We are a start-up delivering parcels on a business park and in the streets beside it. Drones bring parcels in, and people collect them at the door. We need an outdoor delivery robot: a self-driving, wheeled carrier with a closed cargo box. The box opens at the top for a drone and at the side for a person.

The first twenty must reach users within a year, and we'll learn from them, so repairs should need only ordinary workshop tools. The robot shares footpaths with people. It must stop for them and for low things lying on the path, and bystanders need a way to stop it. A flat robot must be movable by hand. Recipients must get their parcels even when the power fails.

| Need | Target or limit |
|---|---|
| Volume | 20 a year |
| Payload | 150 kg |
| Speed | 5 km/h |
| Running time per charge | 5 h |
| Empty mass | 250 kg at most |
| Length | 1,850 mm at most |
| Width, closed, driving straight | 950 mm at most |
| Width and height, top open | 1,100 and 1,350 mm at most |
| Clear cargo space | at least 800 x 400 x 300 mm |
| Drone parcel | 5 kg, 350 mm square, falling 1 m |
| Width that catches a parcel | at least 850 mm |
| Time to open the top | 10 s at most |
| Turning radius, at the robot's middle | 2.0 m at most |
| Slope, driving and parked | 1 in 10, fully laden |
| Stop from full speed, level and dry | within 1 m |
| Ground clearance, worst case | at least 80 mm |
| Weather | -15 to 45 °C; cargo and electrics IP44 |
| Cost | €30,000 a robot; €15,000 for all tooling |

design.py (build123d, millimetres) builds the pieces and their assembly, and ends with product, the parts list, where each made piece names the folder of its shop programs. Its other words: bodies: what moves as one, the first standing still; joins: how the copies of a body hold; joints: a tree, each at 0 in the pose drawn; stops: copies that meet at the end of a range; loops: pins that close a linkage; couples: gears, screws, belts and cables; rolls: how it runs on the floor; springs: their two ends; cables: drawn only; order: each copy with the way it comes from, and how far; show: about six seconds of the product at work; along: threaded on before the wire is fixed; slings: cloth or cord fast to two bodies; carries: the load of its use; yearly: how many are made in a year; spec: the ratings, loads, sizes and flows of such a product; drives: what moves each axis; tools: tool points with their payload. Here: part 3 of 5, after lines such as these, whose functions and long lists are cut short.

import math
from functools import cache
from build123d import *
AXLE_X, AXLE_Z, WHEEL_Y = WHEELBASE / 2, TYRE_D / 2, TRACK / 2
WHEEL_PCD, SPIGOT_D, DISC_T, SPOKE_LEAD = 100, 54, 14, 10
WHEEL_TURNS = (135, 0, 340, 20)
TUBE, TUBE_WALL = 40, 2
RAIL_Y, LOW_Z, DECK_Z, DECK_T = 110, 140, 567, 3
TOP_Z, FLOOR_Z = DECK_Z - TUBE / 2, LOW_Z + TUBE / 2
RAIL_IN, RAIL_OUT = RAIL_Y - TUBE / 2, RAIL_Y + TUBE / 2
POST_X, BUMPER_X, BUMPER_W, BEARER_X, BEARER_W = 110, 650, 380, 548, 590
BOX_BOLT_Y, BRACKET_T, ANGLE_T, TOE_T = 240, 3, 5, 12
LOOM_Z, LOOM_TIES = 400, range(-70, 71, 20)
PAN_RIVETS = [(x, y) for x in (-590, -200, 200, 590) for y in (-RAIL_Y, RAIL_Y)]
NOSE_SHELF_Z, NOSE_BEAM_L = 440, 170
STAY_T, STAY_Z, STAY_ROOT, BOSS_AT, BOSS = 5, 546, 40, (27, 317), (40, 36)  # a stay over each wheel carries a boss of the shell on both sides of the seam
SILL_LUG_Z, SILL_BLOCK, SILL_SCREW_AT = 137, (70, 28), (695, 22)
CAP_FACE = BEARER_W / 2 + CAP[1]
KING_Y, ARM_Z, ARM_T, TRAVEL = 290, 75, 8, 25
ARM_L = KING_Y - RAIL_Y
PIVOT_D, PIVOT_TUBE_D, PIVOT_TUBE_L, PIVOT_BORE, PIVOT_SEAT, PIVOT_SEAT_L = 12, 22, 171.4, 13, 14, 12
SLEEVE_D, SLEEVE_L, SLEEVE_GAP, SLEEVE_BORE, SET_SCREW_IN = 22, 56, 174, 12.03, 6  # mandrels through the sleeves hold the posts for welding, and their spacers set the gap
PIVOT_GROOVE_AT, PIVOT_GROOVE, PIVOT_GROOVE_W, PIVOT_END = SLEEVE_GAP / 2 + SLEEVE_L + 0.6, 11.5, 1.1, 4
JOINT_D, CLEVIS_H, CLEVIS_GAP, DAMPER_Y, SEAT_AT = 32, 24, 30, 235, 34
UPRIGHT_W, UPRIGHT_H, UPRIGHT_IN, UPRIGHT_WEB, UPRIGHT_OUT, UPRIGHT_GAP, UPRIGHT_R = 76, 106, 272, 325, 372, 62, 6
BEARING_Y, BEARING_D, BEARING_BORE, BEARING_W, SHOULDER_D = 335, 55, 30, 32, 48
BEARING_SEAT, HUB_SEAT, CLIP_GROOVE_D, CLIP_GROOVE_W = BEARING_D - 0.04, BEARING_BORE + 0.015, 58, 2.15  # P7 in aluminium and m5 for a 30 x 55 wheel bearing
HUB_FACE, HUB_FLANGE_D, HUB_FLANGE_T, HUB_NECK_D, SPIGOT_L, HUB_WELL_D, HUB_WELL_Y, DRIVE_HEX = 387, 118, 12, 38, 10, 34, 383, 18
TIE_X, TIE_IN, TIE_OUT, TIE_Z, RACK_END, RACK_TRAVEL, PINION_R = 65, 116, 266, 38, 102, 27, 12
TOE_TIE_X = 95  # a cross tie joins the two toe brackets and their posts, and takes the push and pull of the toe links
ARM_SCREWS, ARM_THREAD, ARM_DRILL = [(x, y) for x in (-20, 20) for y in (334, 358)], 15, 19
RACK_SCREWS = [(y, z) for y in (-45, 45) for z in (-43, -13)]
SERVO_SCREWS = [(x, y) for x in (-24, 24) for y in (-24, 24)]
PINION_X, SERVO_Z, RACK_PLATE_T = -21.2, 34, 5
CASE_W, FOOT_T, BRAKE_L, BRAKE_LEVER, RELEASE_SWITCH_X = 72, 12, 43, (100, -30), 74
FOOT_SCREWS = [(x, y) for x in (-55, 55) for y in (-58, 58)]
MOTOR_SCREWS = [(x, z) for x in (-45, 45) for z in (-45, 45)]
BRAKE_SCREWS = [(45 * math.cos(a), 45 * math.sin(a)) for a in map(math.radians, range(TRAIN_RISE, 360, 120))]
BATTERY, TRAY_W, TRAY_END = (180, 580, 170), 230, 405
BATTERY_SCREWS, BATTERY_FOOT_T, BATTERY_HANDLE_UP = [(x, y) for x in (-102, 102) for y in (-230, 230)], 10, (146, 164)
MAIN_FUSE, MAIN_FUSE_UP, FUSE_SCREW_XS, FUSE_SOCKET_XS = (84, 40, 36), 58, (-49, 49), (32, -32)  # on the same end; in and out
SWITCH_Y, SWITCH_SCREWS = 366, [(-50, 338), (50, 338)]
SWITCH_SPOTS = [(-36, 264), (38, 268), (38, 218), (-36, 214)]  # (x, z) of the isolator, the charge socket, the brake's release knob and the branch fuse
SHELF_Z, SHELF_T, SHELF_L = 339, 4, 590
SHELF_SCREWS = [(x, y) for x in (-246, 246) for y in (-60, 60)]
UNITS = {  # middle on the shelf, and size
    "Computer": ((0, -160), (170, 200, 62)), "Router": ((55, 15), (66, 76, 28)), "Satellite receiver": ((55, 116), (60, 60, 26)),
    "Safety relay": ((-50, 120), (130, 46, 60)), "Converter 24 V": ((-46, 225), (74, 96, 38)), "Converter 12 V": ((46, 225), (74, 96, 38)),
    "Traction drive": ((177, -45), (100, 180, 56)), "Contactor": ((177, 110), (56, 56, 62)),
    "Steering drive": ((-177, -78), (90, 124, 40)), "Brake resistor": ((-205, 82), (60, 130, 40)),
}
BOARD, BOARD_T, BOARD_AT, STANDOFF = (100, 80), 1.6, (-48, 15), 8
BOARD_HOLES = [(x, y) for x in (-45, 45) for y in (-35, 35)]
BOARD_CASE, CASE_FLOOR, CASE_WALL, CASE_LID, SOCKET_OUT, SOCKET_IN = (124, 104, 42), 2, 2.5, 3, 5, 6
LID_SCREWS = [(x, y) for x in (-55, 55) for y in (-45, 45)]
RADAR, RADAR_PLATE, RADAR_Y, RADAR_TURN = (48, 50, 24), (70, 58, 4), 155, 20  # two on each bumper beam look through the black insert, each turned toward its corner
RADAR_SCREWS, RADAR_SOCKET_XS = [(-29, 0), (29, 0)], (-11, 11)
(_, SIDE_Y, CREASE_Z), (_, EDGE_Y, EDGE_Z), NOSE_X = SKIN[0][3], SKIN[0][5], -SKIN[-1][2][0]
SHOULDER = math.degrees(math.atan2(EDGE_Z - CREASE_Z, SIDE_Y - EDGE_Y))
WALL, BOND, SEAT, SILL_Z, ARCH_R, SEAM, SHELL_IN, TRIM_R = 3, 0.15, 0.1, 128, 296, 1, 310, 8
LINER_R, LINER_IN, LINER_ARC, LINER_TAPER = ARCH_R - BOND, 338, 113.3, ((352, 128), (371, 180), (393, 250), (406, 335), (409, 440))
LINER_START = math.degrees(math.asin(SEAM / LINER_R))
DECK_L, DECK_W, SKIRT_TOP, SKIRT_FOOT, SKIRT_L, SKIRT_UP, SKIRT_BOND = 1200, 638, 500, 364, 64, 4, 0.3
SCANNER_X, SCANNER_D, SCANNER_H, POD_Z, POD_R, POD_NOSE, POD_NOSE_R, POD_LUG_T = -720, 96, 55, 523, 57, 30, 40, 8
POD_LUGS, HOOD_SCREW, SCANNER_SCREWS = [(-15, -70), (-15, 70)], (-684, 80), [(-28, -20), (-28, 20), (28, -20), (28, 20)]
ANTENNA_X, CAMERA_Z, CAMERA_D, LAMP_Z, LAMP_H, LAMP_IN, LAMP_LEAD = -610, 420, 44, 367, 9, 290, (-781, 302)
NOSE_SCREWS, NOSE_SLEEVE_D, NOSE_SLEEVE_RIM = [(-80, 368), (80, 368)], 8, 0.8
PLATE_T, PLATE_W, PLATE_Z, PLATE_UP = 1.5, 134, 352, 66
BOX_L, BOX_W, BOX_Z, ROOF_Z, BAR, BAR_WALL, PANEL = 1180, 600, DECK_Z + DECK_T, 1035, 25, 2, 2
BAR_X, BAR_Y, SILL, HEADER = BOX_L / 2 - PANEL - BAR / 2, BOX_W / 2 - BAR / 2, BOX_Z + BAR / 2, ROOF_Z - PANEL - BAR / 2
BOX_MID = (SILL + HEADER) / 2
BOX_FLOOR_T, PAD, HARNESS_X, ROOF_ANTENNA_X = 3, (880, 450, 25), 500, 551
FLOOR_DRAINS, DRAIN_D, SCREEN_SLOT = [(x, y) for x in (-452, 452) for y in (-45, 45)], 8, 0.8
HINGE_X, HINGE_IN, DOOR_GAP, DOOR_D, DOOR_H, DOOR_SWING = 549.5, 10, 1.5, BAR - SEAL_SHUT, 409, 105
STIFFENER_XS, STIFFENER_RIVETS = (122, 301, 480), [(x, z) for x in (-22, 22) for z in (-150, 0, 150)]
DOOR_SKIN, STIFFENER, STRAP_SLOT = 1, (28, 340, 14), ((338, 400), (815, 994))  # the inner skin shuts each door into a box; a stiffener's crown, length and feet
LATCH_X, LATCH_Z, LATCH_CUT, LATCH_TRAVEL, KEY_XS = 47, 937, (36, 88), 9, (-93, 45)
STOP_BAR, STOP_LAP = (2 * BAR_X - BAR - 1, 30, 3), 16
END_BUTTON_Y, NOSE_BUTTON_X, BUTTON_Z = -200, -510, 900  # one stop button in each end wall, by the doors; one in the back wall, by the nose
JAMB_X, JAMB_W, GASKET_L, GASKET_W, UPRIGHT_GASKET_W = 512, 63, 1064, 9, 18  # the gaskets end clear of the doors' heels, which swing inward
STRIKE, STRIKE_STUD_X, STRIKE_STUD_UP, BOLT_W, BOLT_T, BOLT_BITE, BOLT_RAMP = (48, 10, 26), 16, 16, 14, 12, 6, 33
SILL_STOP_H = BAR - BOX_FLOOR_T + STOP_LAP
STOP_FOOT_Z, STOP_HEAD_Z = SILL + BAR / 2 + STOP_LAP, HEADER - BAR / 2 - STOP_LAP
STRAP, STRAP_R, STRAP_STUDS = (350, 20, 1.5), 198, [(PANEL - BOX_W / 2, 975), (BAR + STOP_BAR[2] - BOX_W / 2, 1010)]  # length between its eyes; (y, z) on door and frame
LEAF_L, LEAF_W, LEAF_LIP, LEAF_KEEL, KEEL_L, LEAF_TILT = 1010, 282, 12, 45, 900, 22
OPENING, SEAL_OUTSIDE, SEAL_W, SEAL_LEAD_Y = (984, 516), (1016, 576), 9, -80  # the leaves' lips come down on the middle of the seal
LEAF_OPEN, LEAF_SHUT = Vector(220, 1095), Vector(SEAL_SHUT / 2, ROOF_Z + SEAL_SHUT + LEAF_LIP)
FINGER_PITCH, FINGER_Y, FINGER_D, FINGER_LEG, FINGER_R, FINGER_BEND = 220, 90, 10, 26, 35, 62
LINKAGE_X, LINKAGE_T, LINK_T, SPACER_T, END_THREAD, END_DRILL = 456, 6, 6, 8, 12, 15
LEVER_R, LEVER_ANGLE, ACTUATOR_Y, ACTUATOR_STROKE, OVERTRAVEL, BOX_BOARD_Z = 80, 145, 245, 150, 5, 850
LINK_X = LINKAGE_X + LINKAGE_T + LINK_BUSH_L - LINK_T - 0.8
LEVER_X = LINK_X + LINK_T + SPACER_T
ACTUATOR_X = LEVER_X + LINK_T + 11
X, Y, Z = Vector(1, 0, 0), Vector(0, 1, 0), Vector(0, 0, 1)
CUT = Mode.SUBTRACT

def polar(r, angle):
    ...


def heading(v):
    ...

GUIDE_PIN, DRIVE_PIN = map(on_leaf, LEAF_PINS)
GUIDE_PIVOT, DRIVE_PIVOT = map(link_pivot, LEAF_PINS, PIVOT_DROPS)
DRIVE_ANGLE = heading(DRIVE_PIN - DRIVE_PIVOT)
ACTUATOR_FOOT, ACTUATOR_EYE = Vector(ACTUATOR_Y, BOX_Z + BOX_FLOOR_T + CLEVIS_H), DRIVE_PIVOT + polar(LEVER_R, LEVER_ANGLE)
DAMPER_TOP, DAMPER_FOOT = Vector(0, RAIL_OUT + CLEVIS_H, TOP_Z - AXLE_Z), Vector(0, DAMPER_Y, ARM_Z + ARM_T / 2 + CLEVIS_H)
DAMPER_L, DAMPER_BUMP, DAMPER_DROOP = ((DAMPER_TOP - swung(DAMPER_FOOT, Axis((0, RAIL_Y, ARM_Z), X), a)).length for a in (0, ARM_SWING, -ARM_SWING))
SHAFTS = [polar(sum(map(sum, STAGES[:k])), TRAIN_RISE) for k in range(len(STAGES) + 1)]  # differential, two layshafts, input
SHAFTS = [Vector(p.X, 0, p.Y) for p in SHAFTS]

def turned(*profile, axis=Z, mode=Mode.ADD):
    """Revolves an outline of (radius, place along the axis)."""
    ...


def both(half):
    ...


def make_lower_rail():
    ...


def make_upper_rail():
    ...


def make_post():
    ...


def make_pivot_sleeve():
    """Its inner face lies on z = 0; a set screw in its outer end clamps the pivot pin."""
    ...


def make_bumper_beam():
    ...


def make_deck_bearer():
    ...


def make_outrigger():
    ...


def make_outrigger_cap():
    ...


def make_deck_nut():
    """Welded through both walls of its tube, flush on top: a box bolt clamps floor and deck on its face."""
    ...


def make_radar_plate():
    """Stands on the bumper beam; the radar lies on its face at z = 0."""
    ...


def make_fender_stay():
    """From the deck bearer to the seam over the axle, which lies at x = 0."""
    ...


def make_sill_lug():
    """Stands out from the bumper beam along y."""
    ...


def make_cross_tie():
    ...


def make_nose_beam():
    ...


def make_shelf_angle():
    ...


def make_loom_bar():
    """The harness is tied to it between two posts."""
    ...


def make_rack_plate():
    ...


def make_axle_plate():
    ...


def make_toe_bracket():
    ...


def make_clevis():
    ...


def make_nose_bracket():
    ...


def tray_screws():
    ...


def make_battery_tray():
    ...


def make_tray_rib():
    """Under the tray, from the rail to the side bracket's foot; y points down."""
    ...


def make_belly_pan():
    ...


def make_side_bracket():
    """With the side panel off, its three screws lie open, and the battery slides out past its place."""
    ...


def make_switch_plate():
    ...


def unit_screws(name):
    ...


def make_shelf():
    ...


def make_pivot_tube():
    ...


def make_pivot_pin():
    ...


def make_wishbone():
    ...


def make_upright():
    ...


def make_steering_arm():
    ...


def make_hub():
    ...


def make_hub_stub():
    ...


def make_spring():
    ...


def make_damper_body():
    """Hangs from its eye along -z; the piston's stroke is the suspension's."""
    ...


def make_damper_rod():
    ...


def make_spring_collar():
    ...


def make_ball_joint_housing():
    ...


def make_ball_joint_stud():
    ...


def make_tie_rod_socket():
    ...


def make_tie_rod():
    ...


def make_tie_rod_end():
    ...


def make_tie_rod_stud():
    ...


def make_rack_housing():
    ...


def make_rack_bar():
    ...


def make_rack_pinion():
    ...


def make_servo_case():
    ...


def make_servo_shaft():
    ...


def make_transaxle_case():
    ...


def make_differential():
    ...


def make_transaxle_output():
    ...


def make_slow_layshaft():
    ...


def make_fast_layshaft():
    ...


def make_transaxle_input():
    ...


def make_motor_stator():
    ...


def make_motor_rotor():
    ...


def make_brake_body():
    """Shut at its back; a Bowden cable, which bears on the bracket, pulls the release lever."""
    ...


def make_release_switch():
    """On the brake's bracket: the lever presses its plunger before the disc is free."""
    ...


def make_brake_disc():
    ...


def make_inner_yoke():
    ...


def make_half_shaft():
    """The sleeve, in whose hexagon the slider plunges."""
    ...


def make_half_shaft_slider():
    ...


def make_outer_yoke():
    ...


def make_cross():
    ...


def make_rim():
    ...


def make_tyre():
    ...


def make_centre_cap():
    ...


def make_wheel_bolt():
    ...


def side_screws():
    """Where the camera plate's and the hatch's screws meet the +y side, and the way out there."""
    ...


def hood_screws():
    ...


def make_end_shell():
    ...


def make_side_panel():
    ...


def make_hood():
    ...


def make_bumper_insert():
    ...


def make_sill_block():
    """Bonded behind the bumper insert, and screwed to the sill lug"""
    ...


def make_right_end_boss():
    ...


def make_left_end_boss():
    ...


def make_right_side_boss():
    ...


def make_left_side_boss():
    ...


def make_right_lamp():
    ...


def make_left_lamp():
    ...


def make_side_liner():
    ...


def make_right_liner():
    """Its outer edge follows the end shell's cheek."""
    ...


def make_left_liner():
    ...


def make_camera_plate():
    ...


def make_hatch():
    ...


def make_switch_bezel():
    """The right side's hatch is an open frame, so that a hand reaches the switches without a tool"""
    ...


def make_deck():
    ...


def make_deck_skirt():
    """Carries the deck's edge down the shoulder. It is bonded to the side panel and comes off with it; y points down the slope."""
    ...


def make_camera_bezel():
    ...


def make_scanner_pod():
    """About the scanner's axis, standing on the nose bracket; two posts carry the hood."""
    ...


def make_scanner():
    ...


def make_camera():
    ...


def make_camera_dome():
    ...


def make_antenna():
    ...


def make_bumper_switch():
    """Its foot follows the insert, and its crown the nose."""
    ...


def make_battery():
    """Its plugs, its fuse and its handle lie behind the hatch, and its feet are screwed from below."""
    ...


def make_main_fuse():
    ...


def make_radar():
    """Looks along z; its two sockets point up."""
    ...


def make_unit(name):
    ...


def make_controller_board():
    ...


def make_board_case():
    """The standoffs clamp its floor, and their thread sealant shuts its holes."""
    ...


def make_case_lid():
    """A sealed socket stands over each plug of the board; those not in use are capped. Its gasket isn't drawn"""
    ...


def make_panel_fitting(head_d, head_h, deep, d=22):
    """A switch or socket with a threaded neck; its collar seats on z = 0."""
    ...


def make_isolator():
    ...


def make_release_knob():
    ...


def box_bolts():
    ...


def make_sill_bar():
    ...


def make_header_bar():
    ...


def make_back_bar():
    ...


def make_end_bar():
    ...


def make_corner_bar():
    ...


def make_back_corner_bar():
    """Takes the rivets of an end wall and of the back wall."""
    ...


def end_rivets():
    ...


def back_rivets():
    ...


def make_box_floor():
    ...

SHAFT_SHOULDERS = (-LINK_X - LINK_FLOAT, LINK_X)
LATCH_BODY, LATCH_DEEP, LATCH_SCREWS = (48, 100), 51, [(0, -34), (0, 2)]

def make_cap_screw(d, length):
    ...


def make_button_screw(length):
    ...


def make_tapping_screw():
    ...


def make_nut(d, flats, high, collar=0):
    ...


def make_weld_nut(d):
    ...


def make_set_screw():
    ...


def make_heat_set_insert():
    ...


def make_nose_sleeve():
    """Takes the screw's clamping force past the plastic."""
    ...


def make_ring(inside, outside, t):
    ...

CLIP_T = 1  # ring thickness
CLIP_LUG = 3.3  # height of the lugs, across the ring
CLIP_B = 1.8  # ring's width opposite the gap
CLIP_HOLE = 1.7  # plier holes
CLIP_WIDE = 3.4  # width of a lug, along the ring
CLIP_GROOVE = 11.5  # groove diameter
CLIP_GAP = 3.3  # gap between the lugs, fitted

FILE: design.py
def make_clip_ring():
    inner = CLIP_GROOVE / 2  # it sits on the groove's floor
    across = CLIP_GAP / 2 + CLIP_WIDE / 2  # from the middle to a plier hole
    with BuildPart() as ring:
        with BuildSketch() as flat:
            with Locations((0, 0.2 * CLIP_B)):
                Circle(inner + 0.8 * CLIP_B)  # off centre: the ring thins towards its lugs
            with Locations((-across, -0.6 * inner), (across, -0.6 * inner)):
                Rectangle(CLIP_WIDE, inner + CLIP_LUG, align=(Align.CENTER, Align.MAX))
            Circle(inner + CLIP_LUG, mode=Mode.INTERSECT)
            Circle(inner, mode=Mode.SUBTRACT)
            Rectangle(CLIP_GAP, inner + 2 * CLIP_LUG, align=(Align.CENTER, Align.MAX), mode=Mode.SUBTRACT)
            fillet(flat.vertices(), 0.15 * CLIP_B)
            down = math.sqrt((inner + CLIP_LUG - CLIP_HOLE) ** 2 - across**2)
            with Locations((-across, -down), (across, -down)):
                Circle(CLIP_HOLE / 2, mode=Mode.SUBTRACT)  # for the pliers
        extrude(amount=CLIP_T)
    return ring.part


def make_bearing_circlip():
    r = CLIP_GROOVE_D / 2
    with BuildPart() as ring:
        with BuildSketch():
            Circle(r)
            with Locations((0, -1)):
                Circle(r - 4, mode=CUT)
            with Locations((-7, 3.8 - r), (7, 3.8 - r)):
                Circle(2.9)
                Circle(1.25, mode=CUT)  # for the pliers
            Rectangle(8, r, align=(Align.CENTER, Align.MAX), mode=CUT)
        extrude(amount=2)
    return ring.part


def make_bush(d, length, flange_d, wall=1):
    r = d / 2 + wall
    with BuildPart() as bush:
        turned((d / 2 + 0.02, wall), (flange_d / 2, wall), (flange_d / 2, 0), (r + 0.03, 0), (r + 0.03, wall + 0.8 - length), (r - 0.3, wall - length), (d / 2 + 0.02, wall - length))
    return bush.part


def make_bearing_outer():
    with BuildPart() as ring:
        turned((23, 0), (BEARING_D / 2 - 0.6, 0), (BEARING_D / 2, 0.6), (BEARING_D / 2, BEARING_W - 0.6), (BEARING_D / 2 - 0.6, BEARING_W), (23, BEARING_W), (23, BEARING_W - 6), (21, BEARING_W / 2), (23, 6))
    return ring.part


def make_bearing_inner():
    with BuildPart() as ring:
        turned((BEARING_BORE / 2, 1), (BEARING_BORE / 2 + 1, 0), (22.95, 0), (22.95, 6), (20.95, BEARING_W / 2), (22.95, BEARING_W - 6), (22.95, BEARING_W), (BEARING_BORE / 2 + 1, BEARING_W), (BEARING_BORE / 2, BEARING_W - 1))
    return ring.part


def make_weld_stud(length):
    with BuildPart() as stud:
        turned((0, 0), (3.25, 0), (3.25, 0.75), (3, 1), (2.25, 1), (2.25, 2), (2.5, 2), (2.5, length - 0.5), (2, length), (0, length))
    return stud.part


def make_rivet(d, grip):
    """A sealed blind rivet, as set."""
    with BuildPart() as rivet:
        turned((0, -grip - d), (0.55 * d, -grip - d), (0.72 * d, -grip - 0.4 * d), (0.7 * d, -grip), (d / 2, -grip), (d / 2, 0), (1.05 * d, 0), (1.05 * d, 0.15 * d), (0.68 * d, 0.35 * d), (0.3 * d, 0.42 * d),
               (0.3 * d, 0.5), (0, 0.5))
    return rivet.part


SPACER_M = 3  # both threads, major diameter
SPACER_PITCH = 0.5  # thread pitch
SPACER_L = 8  # length of the hexagon, the height that it gives
SPACER_STUD = 6  # stud length
SPACER_AF = 5.5  # width across flats
SPACER_DEPTH = 6  # female thread depth


def make_spacer_standoff():
    up, down = (Align.CENTER, Align.CENTER, Align.MIN), (Align.CENTER, Align.CENTER, Align.MAX)
    with BuildPart() as standoff:
        Cylinder(0.59 * SPACER_AF, SPACER_L, align=up)
        chamfer(standoff.edges().filter_by(GeomType.CIRCLE), 0.08 * SPACER_AF)  # turned ends, which cut the hexagon's corners
        with BuildSketch():
            RegularPolygon(SPACER_AF / 2, 6, major_radius=False, rotation=30)
        extrude(amount=SPACER_L, mode=Mode.INTERSECT)
        with Locations((0, 0, SPACER_L)):
            Cylinder(SPACER_M / 2, SPACER_DEPTH, align=down, mode=Mode.SUBTRACT)  # female thread, at its major diameter
        Cylinder(SPACER_M / 2 - 0.65 * SPACER_PITCH, 1.5 * SPACER_PITCH, align=down)  # undercut
        with Locations((0, 0, -1.5 * SPACER_PITCH)):
            Cylinder(SPACER_M / 2, SPACER_STUD - 1.5 * SPACER_PITCH, align=down)  # stud
        chamfer(standoff.edges().group_by(Axis.Z)[0], 0.6 * SPACER_PITCH)
    return standoff.part


# Where every copy stands
def pose(at, up=Z, x=None):
    return Plane(at, x_dir=x, z_dir=up).location


def across(x, p, angle=0):
    """A flat piece in the plane at x, its origin at p = (y, z), turned by angle."""
    return pose((x, p.X, p.Y), X, Y) * Rot(0, 0, angle)


SIDES = {"left": -1, "right": 1}
CORNERS = [f"{end} {side}" for end in ("front", "rear") for side in SIDES]
TURNED = [Rot(0, 0, 0), Rot(0, 0, 180)]  # the +y side and the -y side; the nose and the tail
AXLES = [Pos(x, 0, AXLE_Z) * Rot(0, 0, 90 - 90 * y) for x in both(AXLE_X) for y in SIDES.values()]
INWARD = [-1, 1, 1, -1]  # which way of each corner's x leads to the middle of the robot
ROLLED = [axle * Rot(0, turn, 0) for axle, turn in zip(AXLES, WHEEL_TURNS)]
HUBS = [rolled * Rot(-90, 0, 0) for rolled in ROLLED]
WHEELS = [hub * Pos(0, 0, WHEEL_Y) for hub in HUBS]
ARMS = [axle * Pos(0, RAIL_Y, z) * Rot(0, 180 * (z < 0), 0) for axle in AXLES for z in both(ARM_Z)]
DAMPERS = [axle * pose(DAMPER_TOP, DAMPER_TOP - DAMPER_FOOT, X) for axle in AXLES]
DAMPER_PINS = [axle * Pos(p) for axle in AXLES for p in (DAMPER_TOP, DAMPER_FOOT)]
TIES = [axle * Pos(s * TIE_X, 0, TIE_Z) for axle, s in zip(AXLES, INWARD)]
RACK, DIFF = Pos(TIE_X - AXLE_X, 0, AXLE_Z + TIE_Z), Pos(AXLE_X, 0, AXLE_Z)
SERVO, MOTOR, BRAKE = RACK * Pos(PINION_X, 0, SERVO_Z), DIFF * Pos(SHAFTS[3] + Y * CASE_W / 2), DIFF * Pos(SHAFTS[3] - Y * CASE_W / 2)
TRAY_Z, SHELF_TOP, PAN_Z, BOX_FLOOR_Z = FLOOR_Z + BRACKET_T, SHELF_Z + SHELF_T, LOW_Z - TUBE / 2 - PANEL, BOX_Z + BOX_FLOOR_T
BOARDS = [Pos(*BOARD_AT, SHELF_TOP), across(LINKAGE_X + LINKAGE_T, Vector(0, BOX_BOARD_Z))]
CAMERAS = [turn * p for p in (pose((-NOSE_X + WALL + SEAT, 0, CAMERA_Z), -X), pose((0, SIDE_Y - WALL - SEAT, CAMERA_Z), Y)) for turn in TURNED]
LEAVES = [turn * Pos(0, LEAF_OPEN.X, LEAF_OPEN.Y) * Rot(LEAF_TILT, 0, 0) for turn in TURNED]
DOORS = [Pos(x, HINGE_IN - BOX_W / 2, BOX_MID) for x in both(HINGE_X)]
LATCHES = [Pos(x, -BOX_W / 2, LATCH_Z) for x in both(LATCH_X)]
ACTUATORS = [turn * pose((ACTUATOR_X, ACTUATOR_FOOT.X, ACTUATOR_FOOT.Y), (0, *tuple(ACTUATOR_EYE - ACTUATOR_FOOT)[:2]), X) for turn in TURNED]
ACTUATOR_PINS = [turn * Pos(ACTUATOR_X, ACTUATOR_FOOT.X, ACTUATOR_FOOT.Y) for turn in TURNED]
END_WALLS = [pose((s * (BOX_L / 2 - PANEL), 0, BOX_MID), X * s, Y * s) for s in (-1, 1)]
BACK_WALL = pose((0, BOX_W / 2, BOX_MID), Y, -X)
STOPS = [pose((BOX_L / 2, END_BUTTON_Y, BUTTON_Z), X, Y), pose((NOSE_BUTTON_X, BOX_W / 2 + PANEL, BUTTON_Z), Y, -X), pose((-BOX_L / 2, END_BUTTON_Y, BUTTON_Z), -X, -Y)]
KEYS = [pose((x, -BOX_W / 2, SILL), -Y, X) for x in KEY_XS]
SWITCHES = [pose((x, SWITCH_Y, z), Y, X) for x, z in SWITCH_SPOTS]
PLUG, FUSE = Pos(HARNESS_X, 0, BOX_FLOOR_Z), pose((0, -BATTERY[1] / 2, TRAY_Z + MAIN_FUSE_UP), -Y, X)
RADARS = [turn * Pos(-BUMPER_X, s * RADAR_Y, FLOOR_Z + RADAR_PLATE[1] - RADAR[1] / 2) * Rot(0, 0, -s * RADAR_TURN) * pose((-RADAR_PLATE[2] / 2, 0, 0), -X, -Y) for turn in TURNED for s in (-1, 1)]
SKIRT = Pos(0, EDGE_Y, EDGE_Z) * Rot(-SHOULDER, 0, 0) * Pos(0, -SKIRT_UP, SKIRT_BOND)
STUDS = [pose((x, y, z), Y) for x in both(HINGE_X - STRAP_R) for y, z in STRAP_STUDS]
STRIKES = [Pos(x, BAR + STOP_BAR[2] - BOX_W / 2, STOP_HEAD_Z) for x in both(LATCH_X)]
STRIKE_STUDS = [strike * pose((x, 0, STRIKE_STUD_UP), Y) for strike in STRIKES for x in both(STRIKE_STUD_X)]
STIFFENERS = [pose((s * x, PANEL - BOX_W / 2, BOX_MID), Y, X) for s in (-1, 1) for x in STIFFENER_XS]
SLEEVES = [pose((x + dx, y, AXLE_Z + z), X * dx, Y * y) for x in both(AXLE_X) for dx in both(SLEEVE_GAP / 2) for y in both(RAIL_Y) for z in both(ARM_Z)]
END_FIXINGS = [*((-AXLE_X - BOSS_AT[0], s * BOSS_AT[1], STAY_Z) for s in (1, -1)), *((-SILL_SCREW_AT[0], y, SILL_LUG_Z) for y in both(SILL_SCREW_AT[1]))]
SIDE_FIXINGS = [(x, BOSS_AT[1], STAY_Z) for x in both(AXLE_X - BOSS_AT[0])]
FIXINGS = [turn * pose(at, -Z) for turn in TURNED for at in END_FIXINGS + SIDE_FIXINGS]
ANTENNAS = [Pos(ANTENNA_X, 0, NOSE_SHELF_Z), Pos(ROOF_ANTENNA_X, 0, ROOF_Z)]  # the mobile network's in the nose; the satellites' on the roof, with open sky
ALONG_Y, UPRIGHT = Rot(0, 0, 90), Rot(0, -90, 0)
PLATE_FACE, EAR = LINKAGE_X + LINKAGE_T, CLEVIS_GAP / 2 + BRACKET_T
LINK_XS = (LINK_X, SHAFT_SHOULDERS[0] - LINK_T)
SHAFT_FACES, LINK_POINTS = (LEVER_X + LINK_T, LINK_XS[1]), (GUIDE_PIVOT, GUIDE_PIN, DRIVE_PIN)


def link_pins(points, *xs):
    """On both leaves, z pointing out of the box."""
    return [turn * pose((x, p.X, p.Y), X * x) for turn in TURNED for x in xs for p in points]


def links(pivot, pin):
    return [turn * across(x, pivot, heading(pin - pivot)) for turn in TURNED for x in LINK_XS]


PLACES = {
    "Lower rail": [Pos(0, y, LOW_Z) for y in both(RAIL_Y)],
    "Upper rail": [Pos(0, y, TOP_Z) for y in both(RAIL_Y)],
    "Post": [Pos(x + dx, y, (LOW_Z + TOP_Z) / 2) * UPRIGHT for x in both(AXLE_X) for dx in both(POST_X) for y in both(RAIL_Y)],
    "Pivot sleeve": SLEEVES,
    "Bumper beam": [Pos(x, 0, LOW_Z) * ALONG_Y for x in both(BUMPER_X)],
    "Deck bearer": [Pos(x, 0, TOP_Z) * ALONG_Y for x in both(BEARER_X)],
    "Outrigger": [turn * Pos(0, (BEARER_W / 2 + RAIL_OUT) / 2, TOP_Z) * ALONG_Y for turn in TURNED],
    "Outrigger cap": [turn * pose((0, BEARER_W / 2, TOP_Z), Y, X) for turn in TURNED],
    "Radar plate": RADARS,
    "Fender stay": [axle * Pos(0, 0, STAY_Z - STAY_T / 2 - AXLE_Z) * Rot(0, 90 - 90 * s, 0) for axle, s in zip(AXLES, INWARD)],
    "Sill lug": [turn * pose((-BUMPER_X - TUBE / 2, 0, SILL_LUG_Z - STAY_T), Z, Y) for turn in TURNED],
    "Cross tie": [Pos(0, 0, TOP_Z) * ALONG_Y, DIFF * Pos(-TOE_TIE_X, 0, TIE_Z) * ALONG_Y],
    "Nose beam": [Pos(x, y, NOSE_SHELF_Z - BRACKET_T - TUBE / 2) for x in both(AXLE_X + POST_X + (TUBE + NOSE_BEAM_L) / 2) for y in both(RAIL_Y)],
    "Shelf angle": [turn * pose((POST_X + TUBE / 2 - AXLE_X, 0, SHELF_Z), -Z, Y) for turn in TURNED],
    "Loom bar": [Pos(x + dx, 0, LOOM_Z) for x in both(AXLE_X) for dx in both(POST_X)],
    "Rack plate": [RACK * pose((POST_X - TUBE / 2 - TIE_X, 0, 0), X, Y)],
    "Axle plate": [Pos(AXLE_X, 0, FLOOR_Z - ARM_T)],
    "Toe bracket": [tie * pose((0, RACK_END - TOE_T, 0), Y, -Z * s) for tie, s in zip(TIES[2:], INWARD[2:])],
    "Damper clevis": [axle * p for axle in AXLES for p in (pose(DAMPER_TOP - Y * CLEVIS_H, Y, X), Pos(DAMPER_FOOT - Z * CLEVIS_H))],
    "Nose bracket": TURNED,
    "Nose nut": [turn * p for turn in TURNED for p in (*(pose((WALL + SEAT + BRACKET_T - NOSE_X, y, z), X) for y, z in NOSE_SCREWS), *(pose((SCANNER_X + x, y, NOSE_SHELF_Z - BRACKET_T), -Z) for x, y in POD_LUGS))],
    "Battery tray": [Pos(0, 0, FLOOR_Z)],
    "Tray rib": [turn * pose((0, RAIL_OUT, FLOOR_Z), -X, Y) for turn in TURNED],
    "Tray nut": [pose((x, y, FLOOR_Z), -Z) for x, y in tray_screws()],
    "Deck nut": [Pos(x, y, DECK_Z) for x, y in box_bolts()],
    "Belly pan": [Pos(0, 0, PAN_Z)],
    "Pan rivet": [pose((x, y, PAN_Z), -Z) for x, y in PAN_RIVETS],
    # suspension
    "Pivot tube": [arm * Rot(0, 90, 0) for arm in ARMS],
    "Wishbone": ARMS,
    "Pivot bush": [arm * pose((s * PIVOT_TUBE_L / 2, 0, 0), X * s) for arm in ARMS for s in (1, -1)],
    "Pivot pin": [arm * Rot(0, 90, 0) for arm in ARMS],
    "Pivot set screw, thread lock": [sleeve * pose((PIVOT_D / 2 + 6, 0, SLEEVE_L - SET_SCREW_IN), X) for sleeve in SLEEVES],
    "Pivot circlip": [arm * pose((s * (PIVOT_GROOVE_AT + 0.05), 0, 0), X * s) for arm in ARMS for s in (1, -1)],
    "Ball joint housing": [arm * Pos(0, ARM_L, 0) for arm in ARMS],
    "Ball joint stud": [arm * Pos(0, ARM_L, 0) for arm in ARMS],
    "Upright": AXLES,
    "Hub bearing outer": [hub * Pos(0, 0, BEARING_Y) for hub in HUBS],
    "Hub bearing inner": [hub * Pos(0, 0, BEARING_Y) for hub in HUBS],
    "Bearing circlip": [axle * pose(Y * (BEARING_Y + BEARING_W + 0.05), Y) for axle in AXLES],
    "Hub": HUBS,
    "Hub stub": HUBS[:2],
    "Hub washer": [hub * Pos(0, 0, HUB_WELL_Y) for hub in HUBS],
    "Hub screw, thread lock": [hub * Pos(0, 0, HUB_WELL_Y + 4) for hub in HUBS],
    "Steering arm": [axle * Pos(0, 0, (UPRIGHT_H + ARM_T) / 2) * Rot(0, 90 - 90 * s, 0) for axle, s in zip(AXLES, INWARD)],
    "Steering arm screw, thread lock": [axle * Pos(x, y, UPRIGHT_H / 2 + ARM_T) for axle in AXLES for x, y in ARM_SCREWS],
    "Tie rod socket": [tie * Pos(0, TIE_IN, 0) for tie in TIES],
    "Tie rod": [tie * Pos(0, TIE_IN, 0) for tie in TIES],
    "Tie rod jam nut": [tie * pose(Y * (TIE_OUT - 48), -Y) for tie in TIES],
    "Tie rod end": [tie * Pos(0, TIE_OUT, 0) for tie in TIES],
    "Tie rod stud": [tie * Pos(0, TIE_OUT, 0) for tie in TIES],
    "Tie rod nut": [tie * Pos(0, TIE_OUT, UPRIGHT_H / 2 + ARM_T - TIE_Z) for tie in TIES],
    "Damper body": DAMPERS,
    "Damper rod": DAMPERS,
    "Spring": [damper * Pos(0, 0, SEAT_AT - DAMPER_L) for damper in DAMPERS],
    "Spring collar": [damper * Pos(0, 0, -SEAT_AT) for damper in DAMPERS],
    "Damper bolt": [pin * pose(X * EAR, X) for pin in DAMPER_PINS],
    "Damper nut": [pin * pose(-X * EAR, -X) for pin in DAMPER_PINS],
    "Rim": WHEELS,
    "Tyre": WHEELS,
    "Centre cap": [hub * Pos(0, 0, HUB_FACE + 22) for hub in HUBS],
    "Wheel bolt": [hub * Pos(polar(WHEEL_PCD / 2, a) + Z * (HUB_FACE + DISC_T)) for hub in HUBS for a in range(0, 360, 90)],
    # steering and traction
    "Rack housing": [RACK],
    "Rack bar": [RACK],
    "Rack pinion": [RACK * Pos(PINION_X, 0, 0)],
    "Rack screw, thread lock": [RACK * pose((POST_X - TUBE / 2 - TIE_X + RACK_PLATE_T, y, z), X) for y, z in RACK_SCREWS],
    "Steering servo": [SERVO],
    "Steering servo shaft": [SERVO],
    "Servo screw, thread lock": [SERVO * Pos(x, y, 8) for x, y in SERVO_SCREWS],
    "Transaxle case": [DIFF],
    "Differential": [DIFF],
    "Transaxle output": ROLLED[2:],
    "Slow layshaft": [DIFF * Pos(SHAFTS[1])],
    "Fast layshaft": [DIFF * Pos(SHAFTS[2])],
    "Transaxle input": [DIFF * Pos(SHAFTS[3])],
    "Transaxle screw, thread lock": [Pos(AXLE_X + x, y, FLOOR_Z + FOOT_T) for x, y in FOOT_SCREWS],
    "Traction motor stator": [MOTOR],
    "Traction motor rotor": [MOTOR],
    "Motor screw, thread lock": [MOTOR * pose((x, 10, z), Y) for x, z in MOTOR_SCREWS],
    "Brake body": [BRAKE],
    "Brake disc": [BRAKE],
    "Release switch": [BRAKE],
    "Brake screw, thread lock": [BRAKE * pose((x, -BRAKE_L, z), -Y) for x, z in BRAKE_SCREWS],
    "Inner yoke": ROLLED[2:],
    "Half shaft": ROLLED[2:],
    "Half shaft slider": ROLLED[2:],
    "Outer yoke": ROLLED[2:],
    "Joint cross": [rolled * Pos(0, y, 0) for rolled in ROLLED[2:] for y in (RAIL_Y, KING_Y)],
    # supply and control
    "Battery": [Pos(0, 0, TRAY_Z)],
    "Battery screw, thread lock": [pose((x, y, FLOOR_Z), -Z) for x, y in BATTERY_SCREWS],
    "Main fuse": [FUSE],
    "Fuse screw, thread lock": [FUSE * Pos(x, 0, 3) for x in FUSE_SCREW_XS],
    "Switch plate": [Pos(0, 0, TRAY_Z)],
    "Side bracket": TURNED,
    "Side nut": [turn * pose(at - out * (WALL + SEAT + BRACKET_T), -out) for turn in TURNED for at, out in side_screws()],

    "Bracket screw, thread lock": [turn * pose((0, CAP_FACE + BRACKET_T, TOP_Z), Y) for turn in TURNED],
    "Tray screw, thread lock": [Pos(x, y, TRAY_Z + BRACKET_T) for x, y in tray_screws()],
    "Isolator": SWITCHES[:1],
    "Charge socket": SWITCHES[1:2],
    "Release knob": SWITCHES[2:3],
    "Branch fuse": SWITCHES[3:],
    "Panel nut": [p * Pos(0, 0, -BRACKET_T - 6) for p in (*SWITCHES, PLUG)],
    "Shelf": [Pos(0, 0, SHELF_Z)],
    "Shelf screw, thread lock": [Pos(x, y, SHELF_TOP) for x, y in SHELF_SCREWS],
    **{name: [Pos(*at, SHELF_TOP)] for name, (at, _) in UNITS.items()},
    "Unit screw, thread lock": [Pos(x, y, SHELF_TOP + 3) for name in UNITS for x, y in unit_screws(name)],
    "Board case": BOARDS,
    "Standoff": [board * Pos(x, y, CASE_FLOOR) for board in BOARDS for x, y in BOARD_HOLES],
    "Controller board": [board * Pos(0, 0, CASE_FLOOR + STANDOFF) for board in BOARDS],
    "Board screw, nylon patch": [board * Pos(x, y, CASE_FLOOR + STANDOFF + BOARD_T) for board in BOARDS for x, y in BOARD_HOLES],
    "Case lid": [board * Pos(0, 0, BOARD_CASE[2]) for board in BOARDS],
    "Lid screw": [board * Pos(x, y, BOARD_CASE[2] + CASE_LID) for board in BOARDS for x, y in LID_SCREWS],
    "Antenna": ANTENNAS,
    "Antenna nut": [antenna * Pos(0, 0, -t - 4) for antenna, t in zip(ANTENNAS, (BRACKET_T, PANEL))],
    "Bumper switch": TURNED,
    "Radar": RADARS,
    "Radar screw, thread lock": [radar * Pos(x, y, 3) for radar in RADARS for x, y in RADAR_SCREWS],
    # shell
    "End shell": TURNED,
    "Bumper insert": TURNED,
    "Right lamp": TURNED,
    "Left lamp": TURNED,
    **{name: TURNED for name in ("Sill block", "Right end boss", "Left end boss", "Right side boss", "Left side boss")},
    "Shell insert": FIXINGS,
    "Shell washer": [fixing * Pos(0, 0, STAY_T) for fixing in FIXINGS],
    "Shell screw, nylon patch": [fixing * Pos(0, 0, STAY_T + 1) for fixing in FIXINGS],
    "Nose sleeve": [turn * pose((-NOSE_X, y, z), -X) for turn in TURNED for y, z in NOSE_SCREWS],
    "Nose screw, nylon patch": [turn * pose((-NOSE_X - NOSE_SLEEVE_RIM, y, z), -X) for turn in TURNED for y, z in NOSE_SCREWS],
    "Side panel": TURNED,
    "Deck skirt": [turn * SKIRT for turn in TURNED],
    "Right liner": [turn * Pos(-AXLE_X, 0, AXLE_Z) for turn in TURNED],
    "Left liner": [turn * Pos(-AXLE_X, 0, AXLE_Z) for turn in TURNED],
    "Side liner": [turn * p for turn in TURNED for p in (Pos(AXLE_X, 0, AXLE_Z), Pos(-AXLE_X, 0, AXLE_Z) * Rot(0, LINER_ARC + 2 * LINER_START, 0))],
    "Camera plate": TURNED,
    "Hatch": [pose((0, -SIDE_Y - SEAT, 0), -Y, X)],
    "Switch bezel": [pose((0, SIDE_Y + SEAT, 0), Y, -X)],
    "Side screw, nylon patch": [turn * pose(at + out * (SEAT + PLATE_T), out) for turn in TURNED for at, out in side_screws()],
    "Camera": CAMERAS,
    "Camera dome": CAMERAS,
    "Camera nut": [camera * Pos(0, 0, -BRACKET_T - 5) for camera in CAMERAS],
    "Camera bezel": [camera * Pos(0, 0, WALL + 2 * SEAT + under) for camera, under in zip(CAMERAS, (0, 0, PLATE_T, PLATE_T))],
    "Scanner pod": [turn * Pos(SCANNER_X, 0, NOSE_SHELF_Z) for turn in TURNED],
    "Scanner": [turn * Pos(SCANNER_X, 0, POD_Z) for turn in TURNED],
    "Scanner screw, nylon patch": [turn * pose((SCANNER_X + x, y, POD_Z - 5), -Z) for turn in TURNED for x, y in SCANNER_SCREWS],
    "Pod screw, nylon patch": [turn * Pos(SCANNER_X + x, y, NOSE_SHELF_Z + POD_LUG_T) for turn in TURNED for x, y in POD_LUGS],
    "Hood": TURNED,
    "Hood screw": [turn * pose(at + out * (BOND + WALL), out) for turn in TURNED for at, out in hood_screws()],
    "Deck": [Pos(0, 0, DECK_Z)],
    # cargo box
    "Sill bar": [Pos(0, -BAR_Y, SILL)],
    "Header bar": [Pos(0, -BAR_Y, HEADER)],
    "Back bar": [Pos(0, BAR_Y, z) for z in (SILL, HEADER)],
    "End bar": [turn * Pos(-BAR_X, 0, z) * ALONG_Y for z in (SILL, HEADER) for turn in TURNED],
    "Corner bar": [turn * Pos(-BAR_X, y, BOX_MID) * ALONG_Y * UPRIGHT for turn, y in zip(TURNED, both(BAR_Y))],
    "Back corner bar": [pose((s * BAR_X, BAR_Y, BOX_MID), Y, Z * s) for s in (-1, 1)],
    "Box floor": [Pos(0, 0, BOX_Z)],
    "Drain screen": [Pos(x, y, BOX_FLOOR_Z) for x, y in FLOOR_DRAINS],
    "Roof": [Pos(0, 0, ROOF_Z - PANEL)],
    "Linkage plate": [turn * across(LINKAGE_X, Vector()) for turn in TURNED],
    "Actuator clevis": [pin * Pos(0, 0, -CLEVIS_H) for pin in ACTUATOR_PINS],
    "Door stop": [pose((0, BAR - BOX_W / 2, HEADER - BAR / 2 - STOP_LAP + STOP_BAR[1] / 2), Y, X)],
    "Sill stop": [pose((0, BAR - BOX_W / 2, BOX_FLOOR_Z + SILL_STOP_H / 2), Y, X)],
    "Jamb stop": [pose((x, BAR - BOX_W / 2, BOX_MID), Y, X) for x in both(JAMB_X + JAMB_W / 2)],
    "Mullion": [Pos(0, BAR - BAR_Y, BOX_MID) * UPRIGHT],
    "Strike stud": STRIKE_STUDS,
    "Strike": STRIKES,
    "Strike washer": [stud * Pos(0, 0, STRIKE[1]) for stud in STRIKE_STUDS],
    "Strike nut": [stud * Pos(0, 0, STRIKE[1] + 1) for stud in STRIKE_STUDS],
    "Door gasket": [pose((0, BAR - BOX_W / 2, BOX_MID + z), -Y, X) for z in both((HEADER - SILL - BAR - GASKET_W) / 2)],
    "Upright gasket": [pose((k * (GASKET_L - UPRIGHT_GASKET_W) / 2, BAR - BOX_W / 2, BOX_MID), -Y, X) for k in (-1, 0, 1)],
    "Roof seal": [Pos(0, 0, ROOF_Z)],
    "Finger pad": [turn * Pos(k * FINGER_PITCH, (SEAL_OUTSIDE[1] + BOX_W) / 4, ROOF_Z) for turn in TURNED for k in range(-2, 3)],
    "Front wall": END_WALLS[:1],
    "Rear wall": END_WALLS[1:],
    "Back wall": [BACK_WALL],
    "Wall rivet": [*(wall * Pos(u, v, PANEL) for wall in END_WALLS for u, v in end_rivets()), *(BACK_WALL * Pos(u, v, PANEL) for u, v in back_rivets())],
    "Shaft bush": link_pins([DRIVE_PIVOT], PLATE_FACE, -PLATE_FACE),
    "Cross shaft": [turn * across(0, DRIVE_PIVOT, DRIVE_ANGLE) for turn in TURNED],
    "Drive link": links(DRIVE_PIVOT, DRIVE_PIN),
    "Guide link": links(GUIDE_PIVOT, GUIDE_PIN),
    "Lever spacer": [turn * across(LINK_X + LINK_T, DRIVE_PIVOT) for turn in TURNED],
    "Lever": [turn * across(LEVER_X, DRIVE_PIVOT, DRIVE_ANGLE) for turn in TURNED],
    "Shaft washer": link_pins([DRIVE_PIVOT], *SHAFT_FACES),
    "Shaft screw, thread lock": [end * Pos(0, 0, 4) for end in link_pins([DRIVE_PIVOT], *SHAFT_FACES)],
    "Link bush": link_pins(LINK_POINTS, LINK_X + LINK_T, LINK_XS[1]),
    "Link pin, thread lock": link_pins(LINK_POINTS, PLATE_FACE),
    "Long link pin, thread lock": link_pins(LINK_POINTS, -PLATE_FACE),
    "Leaf": LEAVES,
    "Seam seal": [LEAVES[1] * pose((0, 0, -LEAF_LIP / 2 - PANEL), -Y, X)],
    "Leaf rib": [leaf * across(x, Vector()) for leaf in LEAVES for x in (LINKAGE_X, -PLATE_FACE)],
    "Rest finger": [leaf * Pos(k * FINGER_PITCH, FINGER_Y, -PANEL) for leaf in LEAVES for k in range(-2, 3)],
    "Finger screw, thread lock": [leaf * Pos(k * FINGER_PITCH, FINGER_Y, 0) for leaf in LEAVES for k in range(-2, 3)],
    "Actuator housing": ACTUATORS,
    "Actuator rod": ACTUATORS,
    "Actuator bolt": [pin * pose(-X * EAR, -X) for pin in ACTUATOR_PINS],
    "Actuator nut": [pin * pose(X * EAR, X) for pin in ACTUATOR_PINS],
    "Actuator pin, thread lock": [turn * across(LEVER_X + LINK_T, ACTUATOR_EYE) for turn in TURNED],
    "Front door": DOORS[:1],
    "Rear door": DOORS[1:],
    "Door stiffener": STIFFENERS,
    "Door rivet": [hat * pose((x, y, -PANEL), -Z) for hat in STIFFENERS for x, y in STIFFENER_RIVETS],
    "Door skin": [pose((0, DOOR_D - DOOR_SKIN / 2 - BOX_W / 2, BOX_MID), -Y * s, X * s) for s in (-1, 1)],
    "Hinge rod": [door * Pos(0, 0, BOX_Z - BOX_MID) for door in DOORS],
    "Hinge washer": [door * Pos(0, 0, z) for door in DOORS for z in (-DOOR_H / 2 - 1.7, DOOR_H / 2 + 0.1)],
    "Strap stud": STUDS,
    "Door strap": [Pos(x, 0, 0) for x in both(HINGE_X - STRAP_R)],
    "Strap washer": [stud * Pos(0, 0, STRAP[2]) for stud in STUDS],
    "Strap nut": [stud * Pos(0, 0, STRAP[2] + 1) for stud in STUDS],
    "Latch pull": LATCHES,
    "Latch body": LATCHES,
    "Latch bolt": LATCHES,
    "Latch screw": [latch * pose((x, PANEL + LATCH_DEEP, z), Y) for latch in LATCHES for x, z in LATCH_SCREWS],
    "Key lock": KEYS,
    "Key lock nut": [p * Pos(0, 0, -BAR - STOP_BAR[2] - 4) for p in KEYS],
    "Emergency stop button": STOPS,
    "Emergency stop nut": [p * Pos(0, 0, -PANEL - 6) for p in STOPS],
    "Emergency stop contacts": STOPS,
    "Deck connector": [PLUG],
    "Box washer": [Pos(x, y, BOX_FLOOR_Z) for x, y in box_bolts()],
    "Box bolt, thread lock": [Pos(x, y, BOX_FLOOR_Z + 2) for x, y in box_bolts()],
    "Cargo pad": [Pos(0, 0, BOX_FLOOR_Z + k * PAD[2]) for k in range(2)],
}
SCREWS = {
    "Hub screw, thread lock": (10, 30), "Steering arm screw, thread lock": (8, 20), "Damper bolt": (8, 50), "Rack screw, thread lock": (8, 16), "Servo screw, thread lock": (5, 16),
    "Transaxle screw, thread lock": (8, 20), "Motor screw, thread lock": (8, 20), "Brake screw, thread lock": (5, 50), "Battery screw, thread lock": (6, 12), "Tray screw, thread lock": (6, 12), "Shelf screw, thread lock": (5, 10),
    "Unit screw, thread lock": (4, 8), "Board screw, nylon patch": (3, 6), "Lid screw": (4, 12), "Bracket screw, thread lock": (6, 12), "Scanner screw, nylon patch": (4, 12), "Pod screw, nylon patch": (5, 16), "Shaft screw, thread lock": (8, 20),
    "Actuator bolt": (8, 50), "Latch screw": (4, 45), "Box bolt, thread lock": (8, 25), "Fuse screw, thread lock": (4, 8), "Radar screw, thread lock": (4, 8),
}


def placed(name, piece):
    return [place * piece for place in PLACES[name]]


if __name__ == "__main__":
    assembly = Compound(children=[
        *placed("Lower rail", make_lower_rail()),  # Lower rail
        *placed("Upper rail", make_upper_rail()),  # Upper rail
        *placed("Post", make_post()),  # Post
        *placed("Pivot sleeve", make_pivot_sleeve()),  # Pivot sleeve
        *placed("Bumper beam", make_bumper_beam()),  # Bumper beam
        *placed("Deck bearer", make_deck_bearer()),  # Deck bearer
        *placed("Outrigger", make_outrigger()),  # Outrigger
        *placed("Outrigger cap", make_outrigger_cap()),  # Outrigger cap
        *placed("Radar plate", make_radar_plate()),  # Radar plate
        *placed("Fender stay", make_fender_stay()),  # Fender stay
        *placed("Sill lug", make_sill_lug()),  # Sill lug
        *placed("Cross tie", make_cross_tie()),  # Cross tie
        *placed("Nose beam", make_nose_beam()),  # Nose beam
        *placed("Shelf angle", make_shelf_angle()),  # Shelf angle
        *placed("Loom bar", make_loom_bar()),  # Loom bar
        *placed("Rack plate", make_rack_plate()),  # Rack plate
        *placed("Axle plate", make_axle_plate()),  # Axle plate
        *placed("Toe bracket", make_toe_bracket()),  # Toe bracket
        *placed("Damper clevis", make_clevis()),  # Damper clevis
        *placed("Nose bracket", make_nose_bracket()),  # Nose bracket
        *placed("Nose nut", make_weld_nut(5)),  # Nose nut
        *placed("Battery tray", make_battery_tray()),  # Battery tray
        *placed("Tray rib", make_tray_rib()),  # Tray rib
        *placed("Tray nut", make_weld_nut(6)),  # Tray nut
        *placed("Deck nut", make_deck_nut()),  # Deck nut
        *placed("Belly pan", make_belly_pan()),  # Belly pan
        *placed("Pan rivet", make_rivet(4, PANEL + TUBE_WALL)),  # Pan rivet
        *placed("Pivot tube", make_pivot_tube()),  # Pivot tube
        *placed("Wishbone", make_wishbone()),  # Wishbone
        *placed("Pivot bush", make_bush(PIVOT_D, PIVOT_SEAT_L, 20)),  # Pivot bush
        *placed("Pivot pin", make_pivot_pin()),  # Pivot pin
        *placed("Pivot set screw, thread lock", make_set_screw()),  # Pivot set screw, thread lock
        *placed("Pivot circlip", make_clip_ring()),  # Pivot circlip
        *placed("Ball joint housing", make_ball_joint_housing()),  # Ball joint housing
        *placed("Ball joint stud", make_ball_joint_stud()),  # Ball joint stud
        *placed("Upright", make_upright()),  # Upright
        *placed("Hub bearing outer", make_bearing_outer()),  # Hub bearing outer
        *placed("Hub bearing inner", make_bearing_inner()),  # Hub bearing inner
        *placed("Bearing circlip", make_bearing_circlip()),  # Bearing circlip
        *placed("Hub", make_hub()),  # Hub
        *placed("Hub stub", make_hub_stub()),  # Hub stub
        *placed("Hub washer", make_ring(10.5, 28, 4)),  # Hub washer
        *placed("Hub screw, thread lock", make_cap_screw(*SCREWS["Hub screw, thread lock"])),  # Hub screw, thread lock
        *placed("Steering arm", make_steering_arm()),  # Steering arm
        *placed("Steering arm screw, thread lock", make_cap_screw(*SCREWS["Steering arm screw, thread lock"])),  # Steering arm screw, thread lock
        *placed("Tie rod socket", make_tie_rod_socket()),  # Tie rod socket
        *placed("Tie rod", make_tie_rod()),  # Tie rod
        *placed("Tie rod jam nut", make_nut(12, 18, 6)),  # Tie rod jam nut
        *placed("Tie rod end", make_tie_rod_end()),  # Tie rod end
        *placed("Tie rod stud", make_tie_rod_stud()),  # Tie rod stud
        *placed("Tie rod nut", make_nut(10, 16, 8.4, 3)),  # Tie rod nut
        *placed("Damper body", make_damper_body()),  # Damper body
        *placed("Damper rod", make_damper_rod()),  # Damper rod
        *placed("Spring", make_spring()),  # Spring
        *placed("Spring collar", make_spring_collar()),  # Spring collar
        *placed("Damper bolt", make_cap_screw(*SCREWS["Damper bolt"])),  # Damper bolt
        *placed("Damper nut", make_nut(8, 13, 6.8, 2.4)),  # Damper nut
        *placed("Rim", make_rim()),  # Rim
        *placed("Tyre", make_tyre()),  # Tyre
        *placed("Centre cap", make_centre_cap()),  # Centre cap
        *placed("Wheel bolt", make_wheel_bolt()),  # Wheel bolt
        *placed("Rack housing", make_rack_housing()),  # Rack housing
        *placed("Rack bar", make_rack_bar()),  # Rack bar
        *placed("Rack pinion", make_rack_pinion()),  # Rack pinion
        *placed("Rack screw, thread lock", make_cap_screw(*SCREWS["Rack screw, thread lock"])),  # Rack screw, thread lock
        *placed("Steering servo", make_servo_case()),  # Steering servo
        *placed("Steering servo shaft", make_servo_shaft()),  # Steering servo shaft
        *placed("Servo screw, thread lock", make_cap_screw(*SCREWS["Servo screw, thread lock"])),  # Servo screw, thread lock
        *placed("Transaxle case", make_transaxle_case()),  # Transaxle case
        *placed("Differential", make_differential()),  # Differential
        *placed("Transaxle output", make_transaxle_output()),  # Transaxle output
        *placed("Slow layshaft", make_slow_layshaft()),  # Slow layshaft
        *placed("Fast layshaft", make_fast_layshaft()),  # Fast layshaft
        *placed("Transaxle input", make_transaxle_input()),  # Transaxle input
        *placed("Transaxle screw, thread lock", make_cap_screw(*SCREWS["Transaxle screw, thread lock"])),  # Transaxle screw, thread lock
        *placed("Traction motor stator", make_motor_stator()),  # Traction motor stator
        *placed("Traction motor rotor", make_motor_rotor()),  # Traction motor rotor
        *placed("Motor screw, thread lock", make_cap_screw(*SCREWS["Motor screw, thread lock"])),  # Motor screw, thread lock
        *placed("Brake body", make_brake_body()),  # Brake body
        *placed("Brake disc", make_brake_disc()),  # Brake disc
        *placed("Release switch", make_release_switch()),  # Release switch
        *placed("Brake screw, thread lock", make_cap_screw(*SCREWS["Brake screw, thread lock"])),  # Brake screw, thread lock
        *placed("Inner yoke", make_inner_yoke()),  # Inner yoke
        *placed("Half shaft", make_half_shaft()),  # Half shaft
        *placed("Half shaft slider", make_half_shaft_slider()),  # Half shaft slider
        *placed("Outer yoke", make_outer_yoke()),  # Outer yoke
        *placed("Joint cross", make_cross()),  # Joint cross
        *placed("Battery", make_battery()),  # Battery
        *placed("Battery screw, thread lock", make_cap_screw(*SCREWS["Battery screw, thread lock"])),  # Battery screw, thread lock
        *placed("Main fuse", make_main_fuse()),  # Main fuse
        *placed("Fuse screw, thread lock", make_cap_screw(*SCREWS["Fuse screw, thread lock"])),  # Fuse screw, thread lock
        *placed("Switch plate", make_switch_plate()),  # Switch plate
        *placed("Side bracket", make_side_bracket()),  # Side bracket
        *placed("Side nut", make_weld_nut(5)),  # Side nut
        *placed("Bracket screw, thread lock", make_cap_screw(*SCREWS["Bracket screw, thread lock"])),  # Bracket screw, thread lock
        *placed("Tray screw, thread lock", make_cap_screw(*SCREWS["Tray screw, thread lock"])),  # Tray screw, thread lock
        *placed("Isolator", make_isolator()),  # Isolator
        *placed("Charge socket", make_panel_fitting(34, 18, 24)),  # Charge socket
        *placed("Release knob", make_release_knob()),  # Release knob
        *placed("Branch fuse", make_panel_fitting(28, 16, 24)),  # Branch fuse
        *placed("Panel nut", make_ring(22, 29, 6)),  # Panel nut
        *placed("Shelf", make_shelf()),  # Shelf
        *placed("Shelf screw, thread lock", make_cap_screw(*SCREWS["Shelf screw, thread lock"])),  # Shelf screw, thread lock
        *placed("Computer", make_unit("Computer")),  # Computer
        *placed("Router", make_unit("Router")),  # Router
        *placed("Satellite receiver", make_unit("Satellite receiver")),  # Satellite receiver
        *placed("Safety relay", make_unit("Safety relay")),  # Safety relay
        *placed("Converter 24 V", make_unit("Converter 24 V")),  # Converter 24 V
        *placed("Converter 12 V", make_unit("Converter 12 V")),  # Converter 12 V
        *placed("Traction drive", make_unit("Traction drive")),  # Traction drive
        *placed("Contactor", make_unit("Contactor")),  # Contactor
        *placed("Steering drive", make_unit("Steering drive")),  # Steering drive
        *placed("Brake resistor", make_unit("Brake resistor")),  # Brake resistor
        *placed("Unit screw, thread lock", make_cap_screw(*SCREWS["Unit screw, thread lock"])),  # Unit screw, thread lock
        *placed("Board case", make_board_case()),  # Board case
        *placed("Standoff", make_spacer_standoff()),  # Standoff
        *placed("Controller board", make_controller_board()),  # Controller board
        *placed("Board screw, nylon patch", make_cap_screw(*SCREWS["Board screw, nylon patch"])),  # Board screw, nylon patch
        *placed("Case lid", make_case_lid()),  # Case lid
        *placed("Lid screw", make_cap_screw(*SCREWS["Lid screw"])),  # Lid screw
        *placed("Antenna", make_antenna()),  # Antenna
        *placed("Antenna nut", make_nut(12, 14, 4)),  # Antenna nut
        *placed("Bumper switch", make_bumper_switch()),  # Bumper switch
        *placed("Radar", make_radar()),  # Radar
        *placed("Radar screw, thread lock", make_cap_screw(*SCREWS["Radar screw, thread lock"])),  # Radar screw, thread lock
        *placed("End shell", make_end_shell()),  # End shell
        *placed("Bumper insert", make_bumper_insert()),  # Bumper insert
        *placed("Right lamp", make_right_lamp()),  # Right lamp
        *placed("Left lamp", make_left_lamp()),  # Left lamp
        *placed("Sill block", make_sill_block()),  # Sill block
        *placed("Right end boss", make_right_end_boss()),  # Right end boss
        *placed("Left end boss", make_left_end_boss()),  # Left end boss
        *placed("Right side boss", make_right_side_boss()),  # Right side boss
        *placed("Left side boss", make_left_side_boss()),  # Left side boss
        *placed("Shell insert", make_heat_set_insert()),  # Shell insert
        *placed("Shell washer", make_ring(5.3, 15, 1)),  # Shell washer
        *placed("Shell screw, nylon patch", make_button_screw(12)),  # Shell screw, nylon patch
        *placed("Nose sleeve", make_nose_sleeve()),  # Nose sleeve
        *placed("Nose screw, nylon patch", make_button_screw(12)),  # Nose screw, nylon patch
        *placed("Side panel", make_side_panel()),  # Side panel
        *placed("Deck skirt", make_deck_skirt()),  # Deck skirt
        *placed("Right liner", make_right_liner()),  # Right liner
        *placed("Left liner", make_left_liner()),  # Left liner
        *placed("Side liner", make_side_liner()),  # Side liner
        *placed("Camera plate", make_camera_plate()),  # Camera plate
        *placed("Hatch", make_hatch()),  # Hatch
        *placed("Switch bezel", make_switch_bezel()),  # Switch bezel
        *placed("Side screw, nylon patch", make_button_screw(12)),  # Side screw, nylon patch
        *placed("Camera", make_camera()),  # Camera
        *placed("Camera dome", make_camera_dome()),  # Camera dome
        *placed("Camera nut", make_nut(16, 19, 5)),  # Camera nut
        *placed("Camera bezel", make_camera_bezel()),  # Camera bezel
        *placed("Scanner pod", make_scanner_pod()),  # Scanner pod
        *placed("Scanner", make_scanner()),  # Scanner
        *placed("Scanner screw, nylon patch", make_cap_screw(*SCREWS["Scanner screw, nylon patch"])),  # Scanner screw, nylon patch
        *placed("Pod screw, nylon patch", make_cap_screw(*SCREWS["Pod screw, nylon patch"])),  # Pod screw, nylon patch
        *placed("Hood", make_hood()),  # Hood
        *placed("Hood screw", make_tapping_screw()),  # Hood screw
        *placed("Deck", make_deck()),  # Deck
        *placed("Sill bar", make_sill_bar()),  # Sill bar
        *placed("Header bar", make_header_bar()),  # Header bar
        *placed("Back bar", make_back_bar()),  # Back bar
        *placed("End bar", make_end_bar()),  # End bar
        *placed("Corner bar", make_corner_bar()),  # Corner bar
        *placed("Back corner bar", make_back_corner_bar()),  # Back corner bar
        *placed("Box floor", make_box_floor()),  # Box floor
